**Hand-over note: self-locking hose clamp pliers**

I visited a chain of car repair shops. Their mechanics change radiators, pumps and fuel parts, and lose time draining systems first. They want hand pliers that pinch a soft rubber hose shut, stay shut when let go, and leave both hands free.

**What they need**
- Hoses: coolant, fuel and vacuum, 12 to 20 mm outside diameter, walls 3 to 4.5 mm. A larger hose gets a larger tool.
- The hose must be shut across its whole width, hold back 0.15 MPa, and come away uncut.
- There is often only 15 mm of free hose beside a clip. The jaws, with everything that sticks out of them, must fit in that along the hose.
- Walls vary, so the locked setting must be adjustable in steps of 1.5 mm or less at the jaws.
- One hand closes and locks it. The same hand frees it with no more than 30 N from thumb or finger; easing the load with a light squeeze first is fine. The jaws then open by themselves.
- A hard squeeze of 250 N on the grips must bend nothing for good.
- Shut, it must fit a 270 mm tool drawer. Mass 450 g at most, since it hangs on the hose.
- It lives among coolant, fuel, oil and damp toolboxes, and is used daily.

There is no standard to meet and no mating part other than the hose.

**Volume:** 50,000 a year.

**The maker:** a general hand-tool factory with forging, presses, machining, moulding, welding and heat treatment, and the usual suppliers of castings, wire goods, fasteners, bearings and surface finishes.

**Design reasoning**

**What it takes to shut a hose**

A hose closes when the gap between the jaws is a little below twice its wall. Walls of 3 to 4.5 mm therefore need locked gaps from about 5 to 9 mm. A flattened 20 mm hose is at most half its circumference wide, 31 mm, and the pinch must be even over all of that.

I place the 250 N squeeze 140 mm from the pivot, towards the end of the grip. That gives 250 × 0.14 = 35 N·m on each lever, the load case for everything below.

**One pivot or a compound linkage**

With the pad rivets 54 mm ahead of a single pivot, the jaws get 35 / 0.054 = 650 N, a ratio of 2.6. Opening to 20 mm moves the grips about 45 mm apart at mid-grip. A compound linkage with twice the ratio would need 90 mm, on top of the 67 mm over the handles there when shut. No hand can squeeze across that, so two crossed levers on one pivot it is.

**Keeping the pinch even**

Fixed jaws can be parallel at one gap only. Between gaps of 5 and 9 mm the levers turn 4.3 degrees. Even if the jaws are set parallel halfway, the pinch tapers by 1.2 mm over 31 mm at either end of the range, and one edge may leak.

So each jaw carries a pad that turns on a rivet. At full opening, 24.3 degrees, each pad must turn half of that, 12.15 degrees, to lie parallel; it has 12.5. The pad is 1.5 mm drawing-quality steel folded to a U over the arm's finger. The fold is 7.4 mm wide with 3 mm corner radii, so the hose bends round no sharp corner. Its face is about 59 mm long, which leaves 14 mm at each end for a hose laid off centre. Shallow cross grooves resist creep towards the tips.

**Two arms from one outline**

Both arms are 4 mm carbon steel (C45), blanked from strip. Each boss is pressed 2.1 mm out of the plane of finger and tail. Turn one arm over and the bosses stack with 0.2 mm between them, while both fingers and both tails share one plane. Only the pivot holes differ. Forgings would also be strong enough, but their pivot faces would need machining; rolled strip is flat already.

The weak section is the throat, 8.9 mm wide. The 650 N acts 27 mm ahead of it: 650 × 27 / 53 mm³ = 330 MPa, and some 15% more on the inside of the R18 curve, about 385 MPa. Soft C45 would bend there. Hardened to 42 to 46 HRC it yields at roughly 1,250 MPa.

**Handles that hold the lock**

Each handle is a channel of 1.5 mm S355 sheet, open towards the other handle. It is 7.5 mm wide over the arm's tail and 14 mm at the grip, where it is kinder to the hand and makes room for the lock. Two rivets 16.5 mm apart join it to the tail. The rear one carries 250 × 111 / 16.5 = 1,700 N, or 47 MPa in double shear on a 4.8 mm shank. The channel there sees about 150 MPa.

**Holding the setting**

A screw across the handles would need about 24 turns of 1 mm pitch to close 20 mm of jaw. An over-centre link holds one gap and must be reset for each wall. A ratchet takes any hose in the range with one squeeze.

A curved 3 mm bar swings on a rivet in one handle and slides through a window in a pawl pinned in the other. The pull runs from rivet to rivet and passes 65 mm from the pivot, so it is 35 / 0.065 = 540 N. One end of the window catches the teeth on the bar's convex edge. The other end bears on the smooth inner edge, so the bar cannot back away from the catch.

Ten teeth lie 2.5 degrees apart on a 45 mm radius, a pitch of 1.96 mm. One tooth is about 1.3 degrees of the levers, or 1.1 to 1.3 mm at the pads. By the linkage geometry they lock gaps from about 1 to 12 mm. If one tooth took the whole pull it would shear at 540 / (1.96 × 3) = 92 MPa; hardness is there for wear.

**Letting go**

The pawl's thumb lever comes out through the back of its handle. Pushing it stands the window squarer to the bar and lifts the catch. One 2 mm wire spring, coiled round the pivot, does two jobs: it spreads the handles and keeps the catch in the teeth. One leg sits in the bar handle and the other hooks into the pawl.

Opening ends when the bar's knee meets the arm's tail and the pawl's foot bears on the bar's inner edge. The bar's tail runs past that point so that the foot lands on an edge and not on the tip.

**Making 50,000 a year**

This volume pays for press dies.
- **Arms:** pierced, blanked, stepped, hardened and blackened. This asks for one thickness and rounded corners.
- **Handles:** pressed, coined with grip grooves, trimmed, then pierced so that the holes line up, and nickel-chrome plated. The width changes gradually, to suit the draw.
- **Pads:** folded and coined from one blank. The two piercing punches swap sides for the second hand.
- **Bar:** blanked smooth, then broached, because the tooth gaps are narrower than the strip is thick. Hardened and blackened, then given a baked-on dry lubricant before any oil touches it.
- **Pawl:** folded from soft S235, then case-hardened to keep the catching edge.
- **Rivets:** cold-headed low-carbon steel, zinc plated. Shoulders keep the folded pieces open wherever a joint must turn.
- **Spring:** bent in one run on a wire former.

No catalogue part is used. Strip, sheet and wire are bought in; rivets and spring are made to drawing.

**Putting it together**

All hardening, plating and coating comes first. The upper arm gets its handle and pad. The bar is threaded through the pawl's window, and the pair goes into that handle and is pinned. The other lever is built alone, crossed over in the open position and shut over the bar's eye, which is then riveted. The spring is laid on slack, the pivot rivet goes through coil and arms, and its tail is spun. Last, the legs are sprung into channel and pawl.

**Check against the brief**

- **Hose up to 20 mm:** met; the pads open 22.5 mm parallel.
- **Walls 3 to 4.5 mm:** the locked gaps cover them; sealing at 0.15 MPa is to be tested.
- **Hose uncut:** to be tested.
- **Jaws within 15 mm:** met, 11.6 mm over the rivet head and tail.
- **Steps of 1.5 mm or less:** met, at most about 1.3 mm.
- **One hand closes and locks:** missed for a small hand, otherwise to be tested. At full opening the handles stand about 117 mm apart at mid-grip, and a small hand may need help to start. Before release the grips must come close enough together for such a hand to span them at full opening, though this takes room from the bar's tail and the fingers. The span to aim for, the new curve of both handles and the path of the bar's tail between them have still to be worked out; the model doesn't have the closer grips.
- **Release within 30 N:** estimated at 6 N after a light squeeze, to be tested. Under full load, without the squeeze, it could take about 160 N.
- **Opens by itself:** the spring is still wound at full opening; to be tested with dirty joints.
- **250 N bends nothing:** met by calculation for the arms (385 of 1,250 MPa), handles (150 of 355 MPa), pivot rivet (about 160 of some 300 MPa for cold-worked C10C) and bar (about 120 MPa, where C45 yields at some 340 even before hardening); to be tested for the pawl's back beside its window.
- **Length 270 mm:** met, 245 mm.
- **Mass 450 g:** met, 386 g.
- **Fluids and damp:** missed so far; the blackened pieces rely on oil, which fuel washes off. The arms, pawl and spring need a finish that lasts without it, still to be chosen and tested.
- **Daily use:** not shown. The spring is wound 40 degrees when shut; its stress and fatigue life have to be worked out, and its coil given more turns, on a longer rivet collar, if the stress is too high. Wear of pins and catch is to be tested.

One weak spot I can't accept without a test. A dry bar may fall back one more tooth before it holds, and a pinch up to 1.3 mm slacker can let fuel or hot coolant out. Oil alone is not enough, because fuel washes it off, so the bar is to have its baked-on dry lubricant, at the cost of one more coating step; in the model it is only blackened so far. Before release its hold has to be tested when worn and washed in fuel.

Another weak spot stays open. The foot that ends the opening has only about 2 mm of edge to land on, and worn pins reduce that. How much wear it can bear must be worked out before release, and the foot or the bar's tail made longer if that is too little.

Two lesser points I accept. The arms have 0.2 mm of axial play. A 24 mm heater hose, just above this tool's range, may have to be pressed oval to go in.

design.py (build123d, millimetres) builds the pieces and their assembly, and ends with product, the parts list, where each made piece names the folder of its shop programs. Its other words: bodies: what moves as one, the first standing still; joins: how the copies of a body hold; joints: a tree, each at 0 in the pose drawn; stops: copies that meet at the end of a range; followers: pushed along until they touch; springs: their two ends; order: each copy with the way it comes from, and how far; show: about six seconds of the product at work; stands: false if it is held, hung or bolted down; along: threaded on before the wire is fixed; pushed: stays until it is moved on; bends: pressed aside as the other moves; yearly: how many are made in a year; spec: the ratings, loads, sizes and flows of such a product; turn: leaves its place by turning.

FILE: design.py
"""Ratcheting hose pinch-off pliers, lying shut on their side with the jaws toward +x."""
from collections import namedtuple
from math import acos, atan2, cos, degrees, radians, sin

from build123d import *


sheet = 1.5  # handles and pads
mid_z = 9  # plane of handles, pads and lock above the floor
rivet_play, pin_play = 0.1, 0.2  # holes of fixed and of turning joints
groove_w, groove_depth = 0.5, 0.15

# Arms, about the pivot. The tail is measured along and across its own slant.
arm_t, boss_r, arm_gap = 4, 14.5, 0.2  # cold-rolled strip
tail_angle, tail_w = 14.5, 14.5
tail_rivets = (32, 48.5)
step, step_length = (arm_t + arm_gap) / 2, 8.8
jaw_step_at = 13.8
tail_step_at = 17.5  # a like step at each handle's mouth brings the grips into one plane
pad_at = Vector(54, 15)
eye_at, eye_r = Vector(55.5, 16), 9
nose_at, nose_r = Vector(65, 9.8), 5  # stops the pad
finger_slants = (-98, 38, 100.5)  # where the inner, front and outer edges face
throat, throat_r = [(14, 0), (20.5, 13.5)], 18  # one sweep that just clears the heel of the swinging pad
crotch_r = 2  # the blanking punch needs a round corner between tail and boss

# Handles, about the pivot
handle_mouth, handle_end = 26.5, -159.5
handle_back, handle_bows = [(-170, 25.4), (-153, 26.5), (-119, 35.3), (-71, 35.8), (-8, 20.1)], (40, 160, 100)
flare_steps = 6
handle_depth, pawl_depth = 33, 30  # of the channels before they are trimmed
handle_edge = [(-45, 11.6), (-68, 16.8), (-82, 18.6), (-105, 19), (-130, 17.8), (-151, 17)]
mouth_low, mouth_r, tip_y, tip_r = 0.8, 2, 25, 14
neck_w, neck_r = arm_t + 0.5 + 2 * sheet, 3.7  # slips over the tail; the rivets draw it tight
grip_w, grip_r = 14, 4.5
pawl_flare = (-73, -52)
bar_flare = (-84, -66)  # starts behind the bar rivet, whose head needs a flat seat
grip_grooves, grip_pitch, grip_first = 33, 2.15, -88.5
slot_from, slot_to, slot_w = -92.8, -81.3, 10  # its ends stop the pawl
slot_radii = (2, 0.5)

# Pads, about their rivets
pad_w, pad_face, pad_r = arm_t + 0.4 + 2 * sheet, 14.8, 3
pad_cheek = [(-31.5, -4.5), (0, -8.7), (29.5, 0)]
pad_corner_r, pad_peak_r = 3, 12
pad_grooves, pad_pitch, pad_groove_reach = 33, 1.75, 6
pad_tilt, pad_swing = -7, 12.5

# Ratchet bar, about its rivet
bar_at = Vector(-61.5, -21)
bar_t, bar_w, bar_eye_r = 3, 11, 8
bar_centre, bar_r = Vector(-39, -4), 45
knee_angle, crook_angle, ease_angle = 29.5, 40, 114
bar_tail = [(85, 12),  # radius and turn of its bows; the flat one keeps the window from wedging on a dry bar
            (bar_r, 14)]
bar_shin, bar_heel = [(-1.5, 10.5), (5, 5)], [(-13.5, 7), (-6.5, -4)]
knee_r, crook_r, bar_end_r = 4, 8, 1.5  # the knee meets the arm's tail and ends the opening
teeth, tooth_first, tooth_pitch, tooth_land = 10, 79.8, 2.5, 0.3
tooth_depth, tooth_root_r = 1.2, 0.2
tooth_lean = 0.3  # degrees from root to crest, which lays the flank flat on the catch
run_in = 8  # the long slope of the first tooth lets the catch lift with the jaws shut

# Pawl, about its rivet, x toward the thumb
pawl_at, pawl_angle = Vector(-85, 28), 108
pawl_place = Pos(pawl_at) * Rot(0, 0, pawl_angle)
pawl_t = 2  # the catch spans a whole tooth, so that it rides on the crests and cannot dig into a slope
pawl_w, pawl_r = 9.6, 3.6
pawl_back, pawl_bow_r = [(-33, 12.4), (-12, 10.8), (21, 0.3), (38, 1.5)], 35
pawl_foot, foot_r = [(-26.5, 11), (-23.5, 4), (-15, 2), (-10.5, -1)], 5
pawl_ear, ear_r = [(-11, -15), (-4.5, -14), (3, -3.7), (6.2, -3.8)], 1.5  # inside the handle
pawl_thumb = [(10, -1.8), (21, -4.3), (29, -1.3)]
window_from, window_to, window_w = -19.6, -7.4, bar_t + 0.4  # one end bears on the bar, the other catches its teeth
hook_at, hook_d = Vector(-7.5, -10.2), 2.4  # notch that the spring's hook presses into
notch_mouth = [(-12.5, -7.7), (-12.5, -13)]

# Rivets: head diameter and height, then diameter and length of each step of the shank
Rivet = namedtuple("Rivet", "head_d head_h steps")
set_ratio, set_h = 1.5, 2  # spun tails
collar_d, collar_h = 11, 6.4  # holds the upper arm down and carries the spring's coil
pivot_rivet = Rivet(15, 2.8, [(collar_d, collar_h), (7, arm_t + arm_gap), (5.5, arm_t)])
handle_rivet = Rivet(11, 1.3, [(4.8, neck_w)])
pad_rivet = Rivet(12.5, 2.2, [(6, pad_w - sheet), (4.5, sheet)])  # the shoulder keeps the fold open, so that the pad swivels
bar_rivet = Rivet(9, 1.8, [(5, neck_w - sheet), (4, sheet)])
pawl_rivet = Rivet(10, 2, [(5, grip_w - sheet), (4, sheet)])
head_rim = 0.4

# Spring, about the pivot: the corners of each leg from the coil outward, with their bend radii
wire_d, coil_r, coil_pitch, coil_z = 2, 6.8, 2.1, 6.4
leg_bow, leg_radii = Vector(-34, 16.5), (70, 12, 4, 4)
coil_leave = degrees(atan2(leg_bow.Y, leg_bow.X) - acos(coil_r / leg_bow.length))
coil_angle = 360 + 2 * coil_leave
coil_top = coil_z + coil_pitch * coil_angle / 360
spring_preload = 40  # degrees that the coil is wound up when the pliers are shut
hook = (pawl_place * Pos(hook_at)).position + (0, (hook_d - wire_d) / 2)
bar_leg_corners = [(leg_bow.X, -leg_bow.Y, coil_z), (-62, -14.5, coil_z), (-75.5, -15.4, 3.1), (-81, -32.7, 1.5), (-87, -33.1, 1.5)]  # foot in the channel
pawl_leg_corners = [(leg_bow.X, leg_bow.Y, coil_top), (-59, 14.3, coil_top), (-70.5, 12.6, 4), (hook.X, hook.Y, 4), (hook.X, hook.Y, -5)]  # hook in the pawl

# Travel in degrees
opening, bar_swing = 24.3, 58.9  # 22.5 mm between the pads; with the thumb off, the pawl tilts back and gives 24
pawl_rest, release = -7.5, 16
in_tooth = [(8.75, -3.1), (7.45, -2.3), (6.15, -1.5)]  # opening and pawl with the catch behind three teeth; the last shuts a hose with 3.5 mm walls
overtravel, crest_lift, slope_lift = 0.55, 8, 3.7  # of a click: the levers, and the pawl before and after it

tail_frame = Rot(0, 0, -tail_angle)
turned_over = Rot(180, 0, 0)
tail_holes = [(tail_frame * Pos(-s, tail_w / 2)).position for s in tail_rivets]


def polar(r, angle, centre=Vector()):
    return centre + Vector(r * cos(radians(angle)), r * sin(radians(angle)))


def corners(sketch, points):
    return [sketch.vertices().sort_by_distance(p)[0] for p in points]


def tail_hole(pin):
    return pin.steps[-1][0] + rivet_play


def shoulder_hole(pin, play=pin_play):
    return pin.steps[-2][0] + play


def arm_outline():
    """The arm seen from above, with its finger toward +y."""
    inner, front, outer = finger_slants
    with BuildSketch() as outline:
        Polygon((0, 0), *throat, polar(nose_r, inner, nose_at), polar(nose_r, front, nose_at),
                polar(eye_r, front, eye_at), polar(eye_r, outer, eye_at), polar(boss_r, outer), align=None)
        fillet(corners(outline, throat[1:]), throat_r)
        Circle(boss_r)
        with Locations(eye_at):
            Circle(eye_r)
        with Locations(nose_at):
            Circle(nose_r)
        with Locations(Rot(0, 0, tail_angle) * Pos(-tail_rivets[1] / 2, -tail_w / 2)):
            SlotCenterToCenter(tail_rivets[1], tail_w)
        fillet(corners(outline, [polar(boss_r, 180 + tail_angle)]), crotch_r)
    return outline.sketch


def stepped_plate(reach=80):
    """The boss lies one step below finger and tail, so that crossed arms bring pads and handles into one plane."""
    r = (step_length**2 + step**2) / (4 * step)
    turn = degrees(acos(1 - step / (2 * r)))
    low, high, halves = -arm_t / 2, arm_t / 2, []
    for start, angle in ((jaw_step_at, 0), (tail_step_at, 180 + tail_angle)):
        with BuildPart() as half:
            with BuildSketch(Plane.XZ.rotated((0, 0, angle))):
                with BuildLine():
                    for z in (low, high):
                        Line((-reach, z - step), (start, z - step))
                        rise = JernArc((start, z - step), (1, 0), r - z, turn)
                        level = JernArc(rise @ 1, rise % 1, r + z, -turn)
                        Line(level @ 1, (reach, z))
                    Line((-reach, low - step), (-reach, high - step))
                    Line((reach, low), (reach, high))
                make_face()
            extrude(amount=reach, both=True)
            split(bisect_by=Plane.YZ, keep=Keep.BOTTOM if angle else Keep.TOP)
        halves.append(half.part)
    return halves[0] + halves[1]


def arm(pivot_hole):
    outline, form = arm_outline(), stepped_plate()
    with BuildPart() as part:
        extrude(outline, arm_t * 2, both=True)
        add(form, mode=Mode.INTERSECT)
        Hole(pivot_hole / 2)
        with Locations(pad_at):
            Hole(shoulder_hole(pad_rivet) / 2)
        with Locations(*[(p.X, -p.Y) for p in tail_holes]):
            Hole(tail_hole(handle_rivet) / 2)
    return part.part


def make_lower_arm():
    return arm(tail_hole(pivot_rivet))


def make_upper_arm():
    return arm(shoulder_hole(pivot_rivet))


def u_section(back, facing, width, r, depth, inset):
    """A filled U that hangs from a point on its back, inset from its outer skin."""
    with BuildSketch(Plane(back, x_dir=(0, 0, -1), z_dir=facing)) as section:
        with Locations((0, -inset)):
            Rectangle(width - 2 * inset, depth, align=(Align.CENTER, Align.MAX))
        fillet(section.vertices().group_by(Axis.Y)[-1], r - inset)
    return section.sketch.face()


def swept_u(points, bows, width, r, depth, inset):
    """A filled U swept along a back of lines and bows."""
    back = FilletPolyline(*points, radius=bows).wire()
    with BuildPart() as form:
        sweep(u_section(back @ 0, back % 0, width, r, depth, inset), back)
    return form.part


def handle_form(flare, inset):
    """The filled channel of a handle: grip, flare and neck."""
    back = FilletPolyline(*handle_back, radius=handle_bows).wire()
    grip = split(swept_u(handle_back, handle_bows, grip_w, grip_r, handle_depth, inset), Plane.YZ.offset(flare[0]), Keep.BOTTOM)
    neck = split(swept_u(handle_back, handle_bows, neck_w, neck_r, handle_depth, inset), Plane.YZ.offset(flare[1]), Keep.TOP)
    sections = []
    for k in range(1, flare_steps):
        u = k / flare_steps
        x, f = flare[0] + u * (flare[1] - flare[0]), u * u * (3 - 2 * u)
        at = back.closest_points(Edge.make_line((x, 0), (x, 2 * handle_depth)))[0]
        sections.append(u_section(at, (1, 0, 0), grip_w + f * (neck_w - grip_w), grip_r + f * (neck_r - grip_r), handle_depth, inset))
    with BuildPart() as form:
        loft([grip.faces().sort_by(Axis.X)[-1], *sections, neck.faces().sort_by(Axis.X)[0]])
        add([grip, neck])
    return form.part


def handle_outline():
    low, high = [(tail_frame * Pos(-handle_mouth, v)).position for v in (mouth_low, handle_depth)]
    with BuildSketch() as outline:
        with BuildLine():
            edge = Spline(low, *handle_edge)
            Polyline(edge @ 1, (handle_end, tip_y), (handle_end, high.Y), high, low)
        make_face()
        fillet(corners(outline, handle_edge[-1:]), tip_r)
        fillet(corners(outline, [low]), mouth_r)
    return outline.sketch


def handle_grooves():
    """The cross grooves that the die coins round the grip."""
    floor = swept_u(handle_back, handle_bows, grip_w, grip_r, handle_depth, groove_depth)
    with BuildPart() as grooves:
        with Locations(*[(grip_first - k * grip_pitch, tip_y) for k in range(grip_grooves)]):
            Box(groove_w, 2 * grip_w, 2 * grip_w)
        add(floor, mode=Mode.SUBTRACT)
    return grooves.part


def handle(flare, pin_at, pin, head_side):
    skin, room, outline, grooves = handle_form(flare, 0), handle_form(flare, sheet), handle_outline(), handle_grooves()
    with BuildPart() as part:
        extrude(outline, grip_w, both=True)
        with Locations(*tail_holes):
            Hole(tail_hole(handle_rivet) / 2)
        with Locations(pin_at):
            Hole(tail_hole(pin) / 2)
        with Locations(pin_at + (0, 0, head_side * grip_w / 2)):
            Cylinder(shoulder_hole(pin, rivet_play) / 2, grip_w, mode=Mode.SUBTRACT)
        add(skin, mode=Mode.INTERSECT)
        add(room, mode=Mode.SUBTRACT)
        add(grooves, mode=Mode.SUBTRACT)
    return part.part


def make_bar_handle():
    return handle(bar_flare, Vector(bar_at.X, -bar_at.Y), bar_rivet, -1)


def make_pawl_handle():
    channel = handle(pawl_flare, pawl_at, pawl_rivet, 1)
    with BuildPart() as part:
        add(channel)
        with BuildSketch(Plane.XZ.offset(-pawl_at.Y)) as slot:
            with Locations(((slot_from + slot_to) / 2, 0)):
                Rectangle(slot_to - slot_from, slot_w)
            for end, r in zip((0, -1), slot_radii):
                fillet(slot.vertices().group_by(Axis.X)[end], r)
        extrude(amount=-grip_w, mode=Mode.SUBTRACT)
    return part.part


def pad_form(inset):
    """The filled fold of a pad, inset from its outer skin."""
    with BuildPart() as form:
        with BuildSketch(Plane.YZ):
            RectangleRounded(2 * (pad_face - inset), pad_w - 2 * inset, pad_r - inset)
            Rectangle(pad_face + 1 + inset, pad_w - 2 * inset, align=(Align.MAX, Align.CENTER))
        extrude(amount=36, both=True)
    return form.part


def pad_skin():
    outer, floor = pad_form(0), pad_form(groove_depth)
    with BuildPart() as grooves:
        with Locations((0, pad_face)):
            with GridLocations(pad_pitch, 0, pad_grooves, 1):
                Box(groove_w, 2 * pad_groove_reach, 2 * pad_w)
        add(floor, mode=Mode.SUBTRACT)
    return outer - grooves.part


def pad_outline():
    rear, peak, front = pad_cheek
    with BuildSketch() as outline:
        Polygon(*pad_cheek, (front[0], pad_face + 1), (-front[0], pad_face + 1), align=None)
        fillet(corners(outline, [rear, front]), pad_corner_r)
        fillet(corners(outline, [peak]), pad_peak_r)
    return outline.sketch


def pad(head_side):
    """The rivet's shoulder passes the cheek under its head and bears on the other."""
    skin, room, outline = pad_skin(), pad_form(sheet), pad_outline()
    with BuildPart() as part:
        add(skin)
        add(room, mode=Mode.SUBTRACT)
        extrude(outline, pad_w, both=True, mode=Mode.INTERSECT)
        Hole(tail_hole(pad_rivet) / 2)
        with Locations((0, 0, head_side * pad_w / 2)):
            Cylinder(shoulder_hole(pad_rivet, rivet_play) / 2, pad_w, mode=Mode.SUBTRACT)
    return part.part


def make_jaw_pad():
    return pad(-1)


def make_near_jaw_pad():
    return pad(1)


def on_bar(angle, depth=0):
    return polar(bar_r - depth, angle, bar_centre)


def bar_outline():
    knee, crook = on_bar(knee_angle), on_bar(crook_angle, bar_w)
    with BuildSketch() as outline:
        with BuildLine():
            end = []
            for start, depth in ((knee, 0), (crook, bar_w)):
                bow = RadiusArc(start, on_bar(ease_angle, depth), depth - bar_r)
                for r, turn in bar_tail:
                    bow = JernArc(bow @ 1, bow % 1, r - depth, turn)
                end.append(bow @ 1)
            Line(*end)
            Polyline(crook, *bar_heel, *bar_shin[::-1], knee)
        make_face()
        fillet(corners(outline, [knee, bar_shin[0]]), knee_r)
        fillet(corners(outline, [crook, bar_heel[0]]), crook_r)
        fillet(corners(outline, end), bar_end_r)
        Circle(bar_eye_r)
    return outline.sketch


def tooth_gaps():
    """What the broach takes out of the bar's convex edge."""
    flanks = [tooth_first + k * tooth_pitch for k in range(teeth)]
    slopes = [tooth_first - run_in, *[a + tooth_land for a in flanks[:-1]]]
    gaps = [(on_bar(s), on_bar(a - tooth_lean, tooth_depth), on_bar(a)) for s, a in zip(slopes, flanks)]
    with BuildSketch() as section:
        Polygon(*[p for gap in gaps for p in gap], on_bar(flanks[-1], -bar_w), on_bar(slopes[0], -bar_w), align=None)
        fillet(corners(section, [root for _, root, _ in gaps]), tooth_root_r)
    return section.sketch


def make_ratchet_bar():
    outline, gaps = bar_outline(), tooth_gaps()
    with BuildPart() as part:
        extrude(outline, bar_t / 2, both=True)
        extrude(gaps, bar_t, both=True, mode=Mode.SUBTRACT)
        Hole(shoulder_hole(bar_rivet) / 2)
    return part.part


def pawl_form(inset):
    """The filled channel of the pawl, inset from its outer skin."""
    return swept_u(pawl_back, pawl_bow_r, pawl_w, pawl_r, pawl_depth, inset)


def pawl_outline():
    with BuildSketch() as outline:
        Polygon(*pawl_foot, *pawl_ear, *pawl_thumb, (pawl_thumb[-1][0], pawl_depth), (pawl_foot[0][0], pawl_depth), align=None)
        fillet(corners(outline, pawl_foot[1:]), foot_r)
        fillet(corners(outline, pawl_ear), ear_r)
        fillet(corners(outline, pawl_thumb[:2]), foot_r)
        with Locations(hook_at):
            Circle(hook_d / 2, mode=Mode.SUBTRACT)
        Polygon(hook_at + (0, hook_d / 2), *notch_mouth, hook_at - (0, hook_d / 2), align=None, mode=Mode.SUBTRACT)
    return outline.sketch


def make_pawl():
    skin, room, outline = pawl_form(0), pawl_form(pawl_t), pawl_outline()
    with BuildPart() as part:
        add(skin)
        add(room, mode=Mode.SUBTRACT)
        extrude(outline, pawl_w, both=True, mode=Mode.INTERSECT)
        Hole(shoulder_hole(pawl_rivet) / 2)
        with Locations(((window_from + window_to) / 2, pawl_back[1][1])):
            Box(window_to - window_from, pawl_w, window_w, mode=Mode.SUBTRACT)
    return part.part


def spring_path():
    """The bar-side leg and the pawl-side leg, each from the coil outward, and the coil between them."""
    helix = Edge.make_helix(coil_pitch, coil_top - coil_z, coil_r, (0, 0, coil_z)).rotate(Axis.Z, -coil_leave)
    bar_leg, pawl_leg = [Wire(FilletPolyline(helix @ end, *points, radius=leg_radii).edges()) for end, points in enumerate((bar_leg_corners, pawl_leg_corners))]
    coil = Edge.make_spline([helix @ (k / 24) for k in range(25)], [-(bar_leg % 0), pawl_leg % 0], scale=False)
    return bar_leg, coil, pawl_leg


def make_spring():
    path = Wire([edge for stretch in spring_path() for edge in stretch.edges()])
    with BuildPart() as part:
        with BuildSketch(Plane(path @ 0, z_dir=path % 0)):
            Circle(wire_d / 2)
        sweep(path=path)
    return part.part


def shank(steps):
    points, z = [], 0
    for d, length in steps:
        points += [(d / 2, z), (d / 2, z - length)]
        z -= length
    return points


def rivet(head_d, head_h, steps):
    """Domed rivet that hangs from z = 0, with its tail spun over."""
    points = [(head_d / 2, head_rim), (head_d / 2, 0), *shank(steps)]
    r, z = set_ratio * points[-1][0], points[-1][1]
    with BuildPart() as part:
        with BuildSketch(Plane.XZ) as profile:
            with BuildLine():
                TangentArc((0, head_h), points[0], tangent=(1, 0))
                Polyline(*points, (r, z), (r, z - set_h), (0, z - set_h), (0, head_h))
            make_face()
            fillet(corners(profile, [(r, z - set_h)]), 0.75 * set_h)
        revolve(axis=Axis.Z)
    return part.part


def make_pivot_rivet():
    return rivet(*pivot_rivet)


def make_handle_rivet():
    return rivet(*handle_rivet)


def make_pad_rivet():
    return rivet(*pad_rivet)


def make_bar_rivet():
    return rivet(*bar_rivet)


def make_pawl_rivet():
    return rivet(*pawl_rivet)


if __name__ == "__main__":
    level = Pos(0, 0, mid_z)
    pad_pin, tail_pin = make_pad_rivet(), make_handle_rivet()
    assembly = Compound(children=[
        level * make_lower_arm(),  # Lower arm-1
        level * turned_over * make_upper_arm(),  # Upper arm-1
        level * turned_over * make_bar_handle(),  # Bar handle-1
        level * make_pawl_handle(),  # Pawl handle-1
        level * Pos(pad_at) * Rot(0, 0, pad_tilt) * turned_over * make_jaw_pad(),  # Jaw pad-1
        level * Pos(pad_at.X, -pad_at.Y) * Rot(0, 0, pad_tilt) * make_near_jaw_pad(),  # Near jaw pad-1
        level * Pos(bar_at) * make_ratchet_bar(),  # Ratchet bar-1
        level * pawl_place * make_pawl(),  # Pawl-1
        level * make_spring(),  # Spring-1
        level * Pos(0, 0, arm_t + arm_gap / 2 + collar_h) * make_pivot_rivet(),  # Pivot rivet-1
        *[level * Pos(p.X, side * p.Y, neck_w / 2) * tail_pin for side in (-1, 1) for p in tail_holes],  # Handle rivet
        *[level * Pos(pad_at.X, side * pad_at.Y, pad_w / 2) * pad_pin for side in (1, -1)],  # Pad rivet
        level * Pos(bar_at.X, bar_at.Y, neck_w / 2) * make_bar_rivet(),  # Bar rivet-1
        level * Pos(pawl_at.X, pawl_at.Y, grip_w / 2) * make_pawl_rivet(),  # Pawl rivet-1
    ])

up = [0, 0, 1]
down = [0, 0, -1]


def made(name, material, finish, **more):
    return {name: {"folder": name.lower().replace(" ", "_"), "material": material, "finish": finish, **more}}


def hinge(name, on, moves, at, axis, travel, **more):
    return {"name": name, "type": "hinge", "on": on, "moves": moves, "at": [at[0], at[1], mid_z], "axis": axis, "range": travel, **more}


def pose(angle, pawl, seconds):
    """Jaws open by this angle, with both pads turned parallel."""
    return {"move": {"open": angle, "release": pawl, "far swivel": -pad_tilt - angle / 2, "near swivel": -pad_tilt + angle / 2}, "seconds": seconds}


on_hose, pawl_on_hose = in_tooth[-1]
clicks = [pose(angle - overtravel, pawl + lift, seconds) for angle, pawl in in_tooth for lift, seconds in ((crest_lift, 0.3), (slope_lift, 0.1))]


product = {
    "name": "Ratcheting hose pinch-off pliers",
    "yearly": 50000,
    "pieces": {
        **made("Lower arm", "steel C45", "blackened steel"),
        **made("Upper arm", "steel C45", "blackened steel"),
        **made("Bar handle", "structural steel S355", "chrome"),
        **made("Pawl handle", "structural steel S355", "chrome"),
        **made("Jaw pad", "steel DC01", "chrome"),
        **made("Near jaw pad", "steel DC01", "chrome"),
        **made("Ratchet bar", "steel C45", "blackened steel"),
        **made("Pawl", "mild steel S235", "blackened steel"),
        **made("Spring", "spring steel", "blackened steel", flexible=True),
        **made("Pivot rivet", "cold-heading steel C10C", "zinc steel", set=True),
        **made("Handle rivet", "cold-heading steel C10C", "zinc steel", set=True),
        **made("Pad rivet", "cold-heading steel C10C", "zinc steel", set=True),
        **made("Bar rivet", "cold-heading steel C10C", "zinc steel", set=True),
        **made("Pawl rivet", "cold-heading steel C10C", "zinc steel", set=True),
    },
    "bodies": {
        "bar lever": ["Lower arm-1", "Bar handle-1", "Handle rivet-1", "Handle rivet-2", "Pivot rivet-1", "Bar rivet-1"],
        "pawl lever": ["Upper arm-1", "Pawl handle-1", "Handle rivet-3", "Handle rivet-4", "Pawl rivet-1", "Spring-1"],
        "far pad": ["Jaw pad-1", "Pad rivet-1"],
        "near pad": ["Near jaw pad-1", "Pad rivet-2"],
        "bar": ["Ratchet bar-1"],
        "pawl": ["Pawl-1"],
    },
    "joins": [
        ["Pivot rivet-1", "Lower arm-1", "stake"],
        *[[f"Handle rivet-{k}", "Bar handle-1", "stake"] for k in (1, 2)],
        *[[f"Handle rivet-{k}", "Pawl handle-1", "stake"] for k in (3, 4)],
        ["Pad rivet-1", "Jaw pad-1", "stake"],
        ["Pad rivet-2", "Near jaw pad-1", "stake"],
        ["Bar rivet-1", "Bar handle-1", "stake"],
        ["Pawl rivet-1", "Pawl handle-1", "stake"],
    ],

    "joints": [
        # Only opening needs the pawl released; closing clicks over the teeth
        hinge("open", "bar lever", "pawl lever", (0, 0), down, [0, opening], after={"release": release}, holds_by=["Pawl-1", "Ratchet bar-1"]),
        hinge("release", "pawl lever", "pawl", tuple(pawl_at), down, [pawl_rest, release], after={"release": release, "open": opening}),
        hinge("bar swing", "bar lever", "bar", tuple(bar_at), down, [-1, bar_swing]),
        hinge("far swivel", "bar lever", "far pad", tuple(pad_at), up, [-pad_swing - pad_tilt, pad_swing - pad_tilt], after={"release": release, "open": opening}),
        hinge("near swivel", "pawl lever", "near pad", (pad_at.X, -pad_at.Y), up, [-pad_swing - pad_tilt, pad_swing - pad_tilt], after={"release": release, "open": opening}),
    ],
    "followers": [{"joint": "bar swing", "between": ["Ratchet bar-1", "Pawl-1"], "pushed": True}],

    "stops": [{"joint": "open", "at": 0, "between": ["Jaw pad-1", "Near jaw pad-1"]},
              {"joint": "bar swing", "at": bar_swing, "between": ["Ratchet bar-1", "Lower arm-1"]},
              *[{"joint": "release", "at": end, "between": ["Pawl-1", "Pawl handle-1"]} for end in (pawl_rest, release)]],
    "springs": [{"copy": "Spring-1", "from": ["bar lever", Vector(bar_leg_corners[-1]) + (0, 0, mid_z)],
                 "to": ["pawl lever", Vector(pawl_leg_corners[-1]) + (0, 0, mid_z)]}],  # the coil stays on the pivot and the hook bears on this lever's pawl
    "bends": [["Spring-1", "Pawl-1"]],  # the leg pushes the pawl ahead of its rivet, which spreads the handles and keeps the catch in the teeth
    "stands": False,  # held in the hand
    "order": [
        {"put": ["Upper arm-1"]},
        {"put": ["Pawl handle-1"], "from": [0, 1, 0], "travel": 30},
        {"put": ["Handle rivet-3", "Handle rivet-4"], "from": up, "travel": 20},
        {"put": ["Near jaw pad-1"], "from": [0, 1, 0], "travel": 30},
        {"put": ["Pad rivet-2"], "from": up, "travel": 20},
        {"group": "lock", "steps": [{"put": ["Ratchet bar-1"]}, {"put": ["Pawl-1"], "along": "Ratchet bar-1"}]},
        {"put": ["@lock"], "from": [0.1, -1, 0], "travel": 45},
        {"put": ["Pawl rivet-1"], "from": up, "travel": 25},
        {"group": "lower lever", "steps": [
            {"put": ["Lower arm-1"]},
            {"put": ["Bar handle-1"], "from": [0, -1, 0], "travel": 30},
            {"put": ["Handle rivet-1", "Handle rivet-2"], "from": up, "travel": 20},
            {"put": ["Jaw pad-1"], "from": [0, -1, 0], "travel": 30},
            {"put": ["Pad rivet-1"], "from": up, "travel": 20}]},
        {"put": ["@lower lever"], "turn": {"at": [0, 0, mid_z], "axis": up, "angle": 20}, "from": down, "travel": 25},  # crossed open, then shut over the bar's eye
        {"put": ["Bar rivet-1"], "from": up, "travel": 20},
        {"put": ["Spring-1"], "from": up, "travel": 25},  # laid on slack; its legs are sprung into notch and channel once the pivot is set
        {"put": ["Pivot rivet-1"], "from": up, "travel": 25},
    ],
    "show": [{"move": {"release": release}, "seconds": 0.4},
             pose(opening, release, 1.2), pose(opening, 0, 0.3),
             {**clicks[0], "seconds": 1.3}, *clicks[1:],
             pose(on_hose, pawl_on_hose, 0.2), pose(on_hose, pawl_on_hose, 0.7),
             clicks[-1], pose(on_hose - overtravel, release, 0.4),
             {"move": {"open": 0, "far swivel": 0, "near swivel": 0}, "seconds": 0.6},
             {"move": {"release": 0}, "seconds": 0.3}],
    "spec": {"size": [245, None, None], "grams": 386,
             "loads": [{"joint": "open", "newtons": 250}, {"joint": "release", "newtons": 30}]},
}
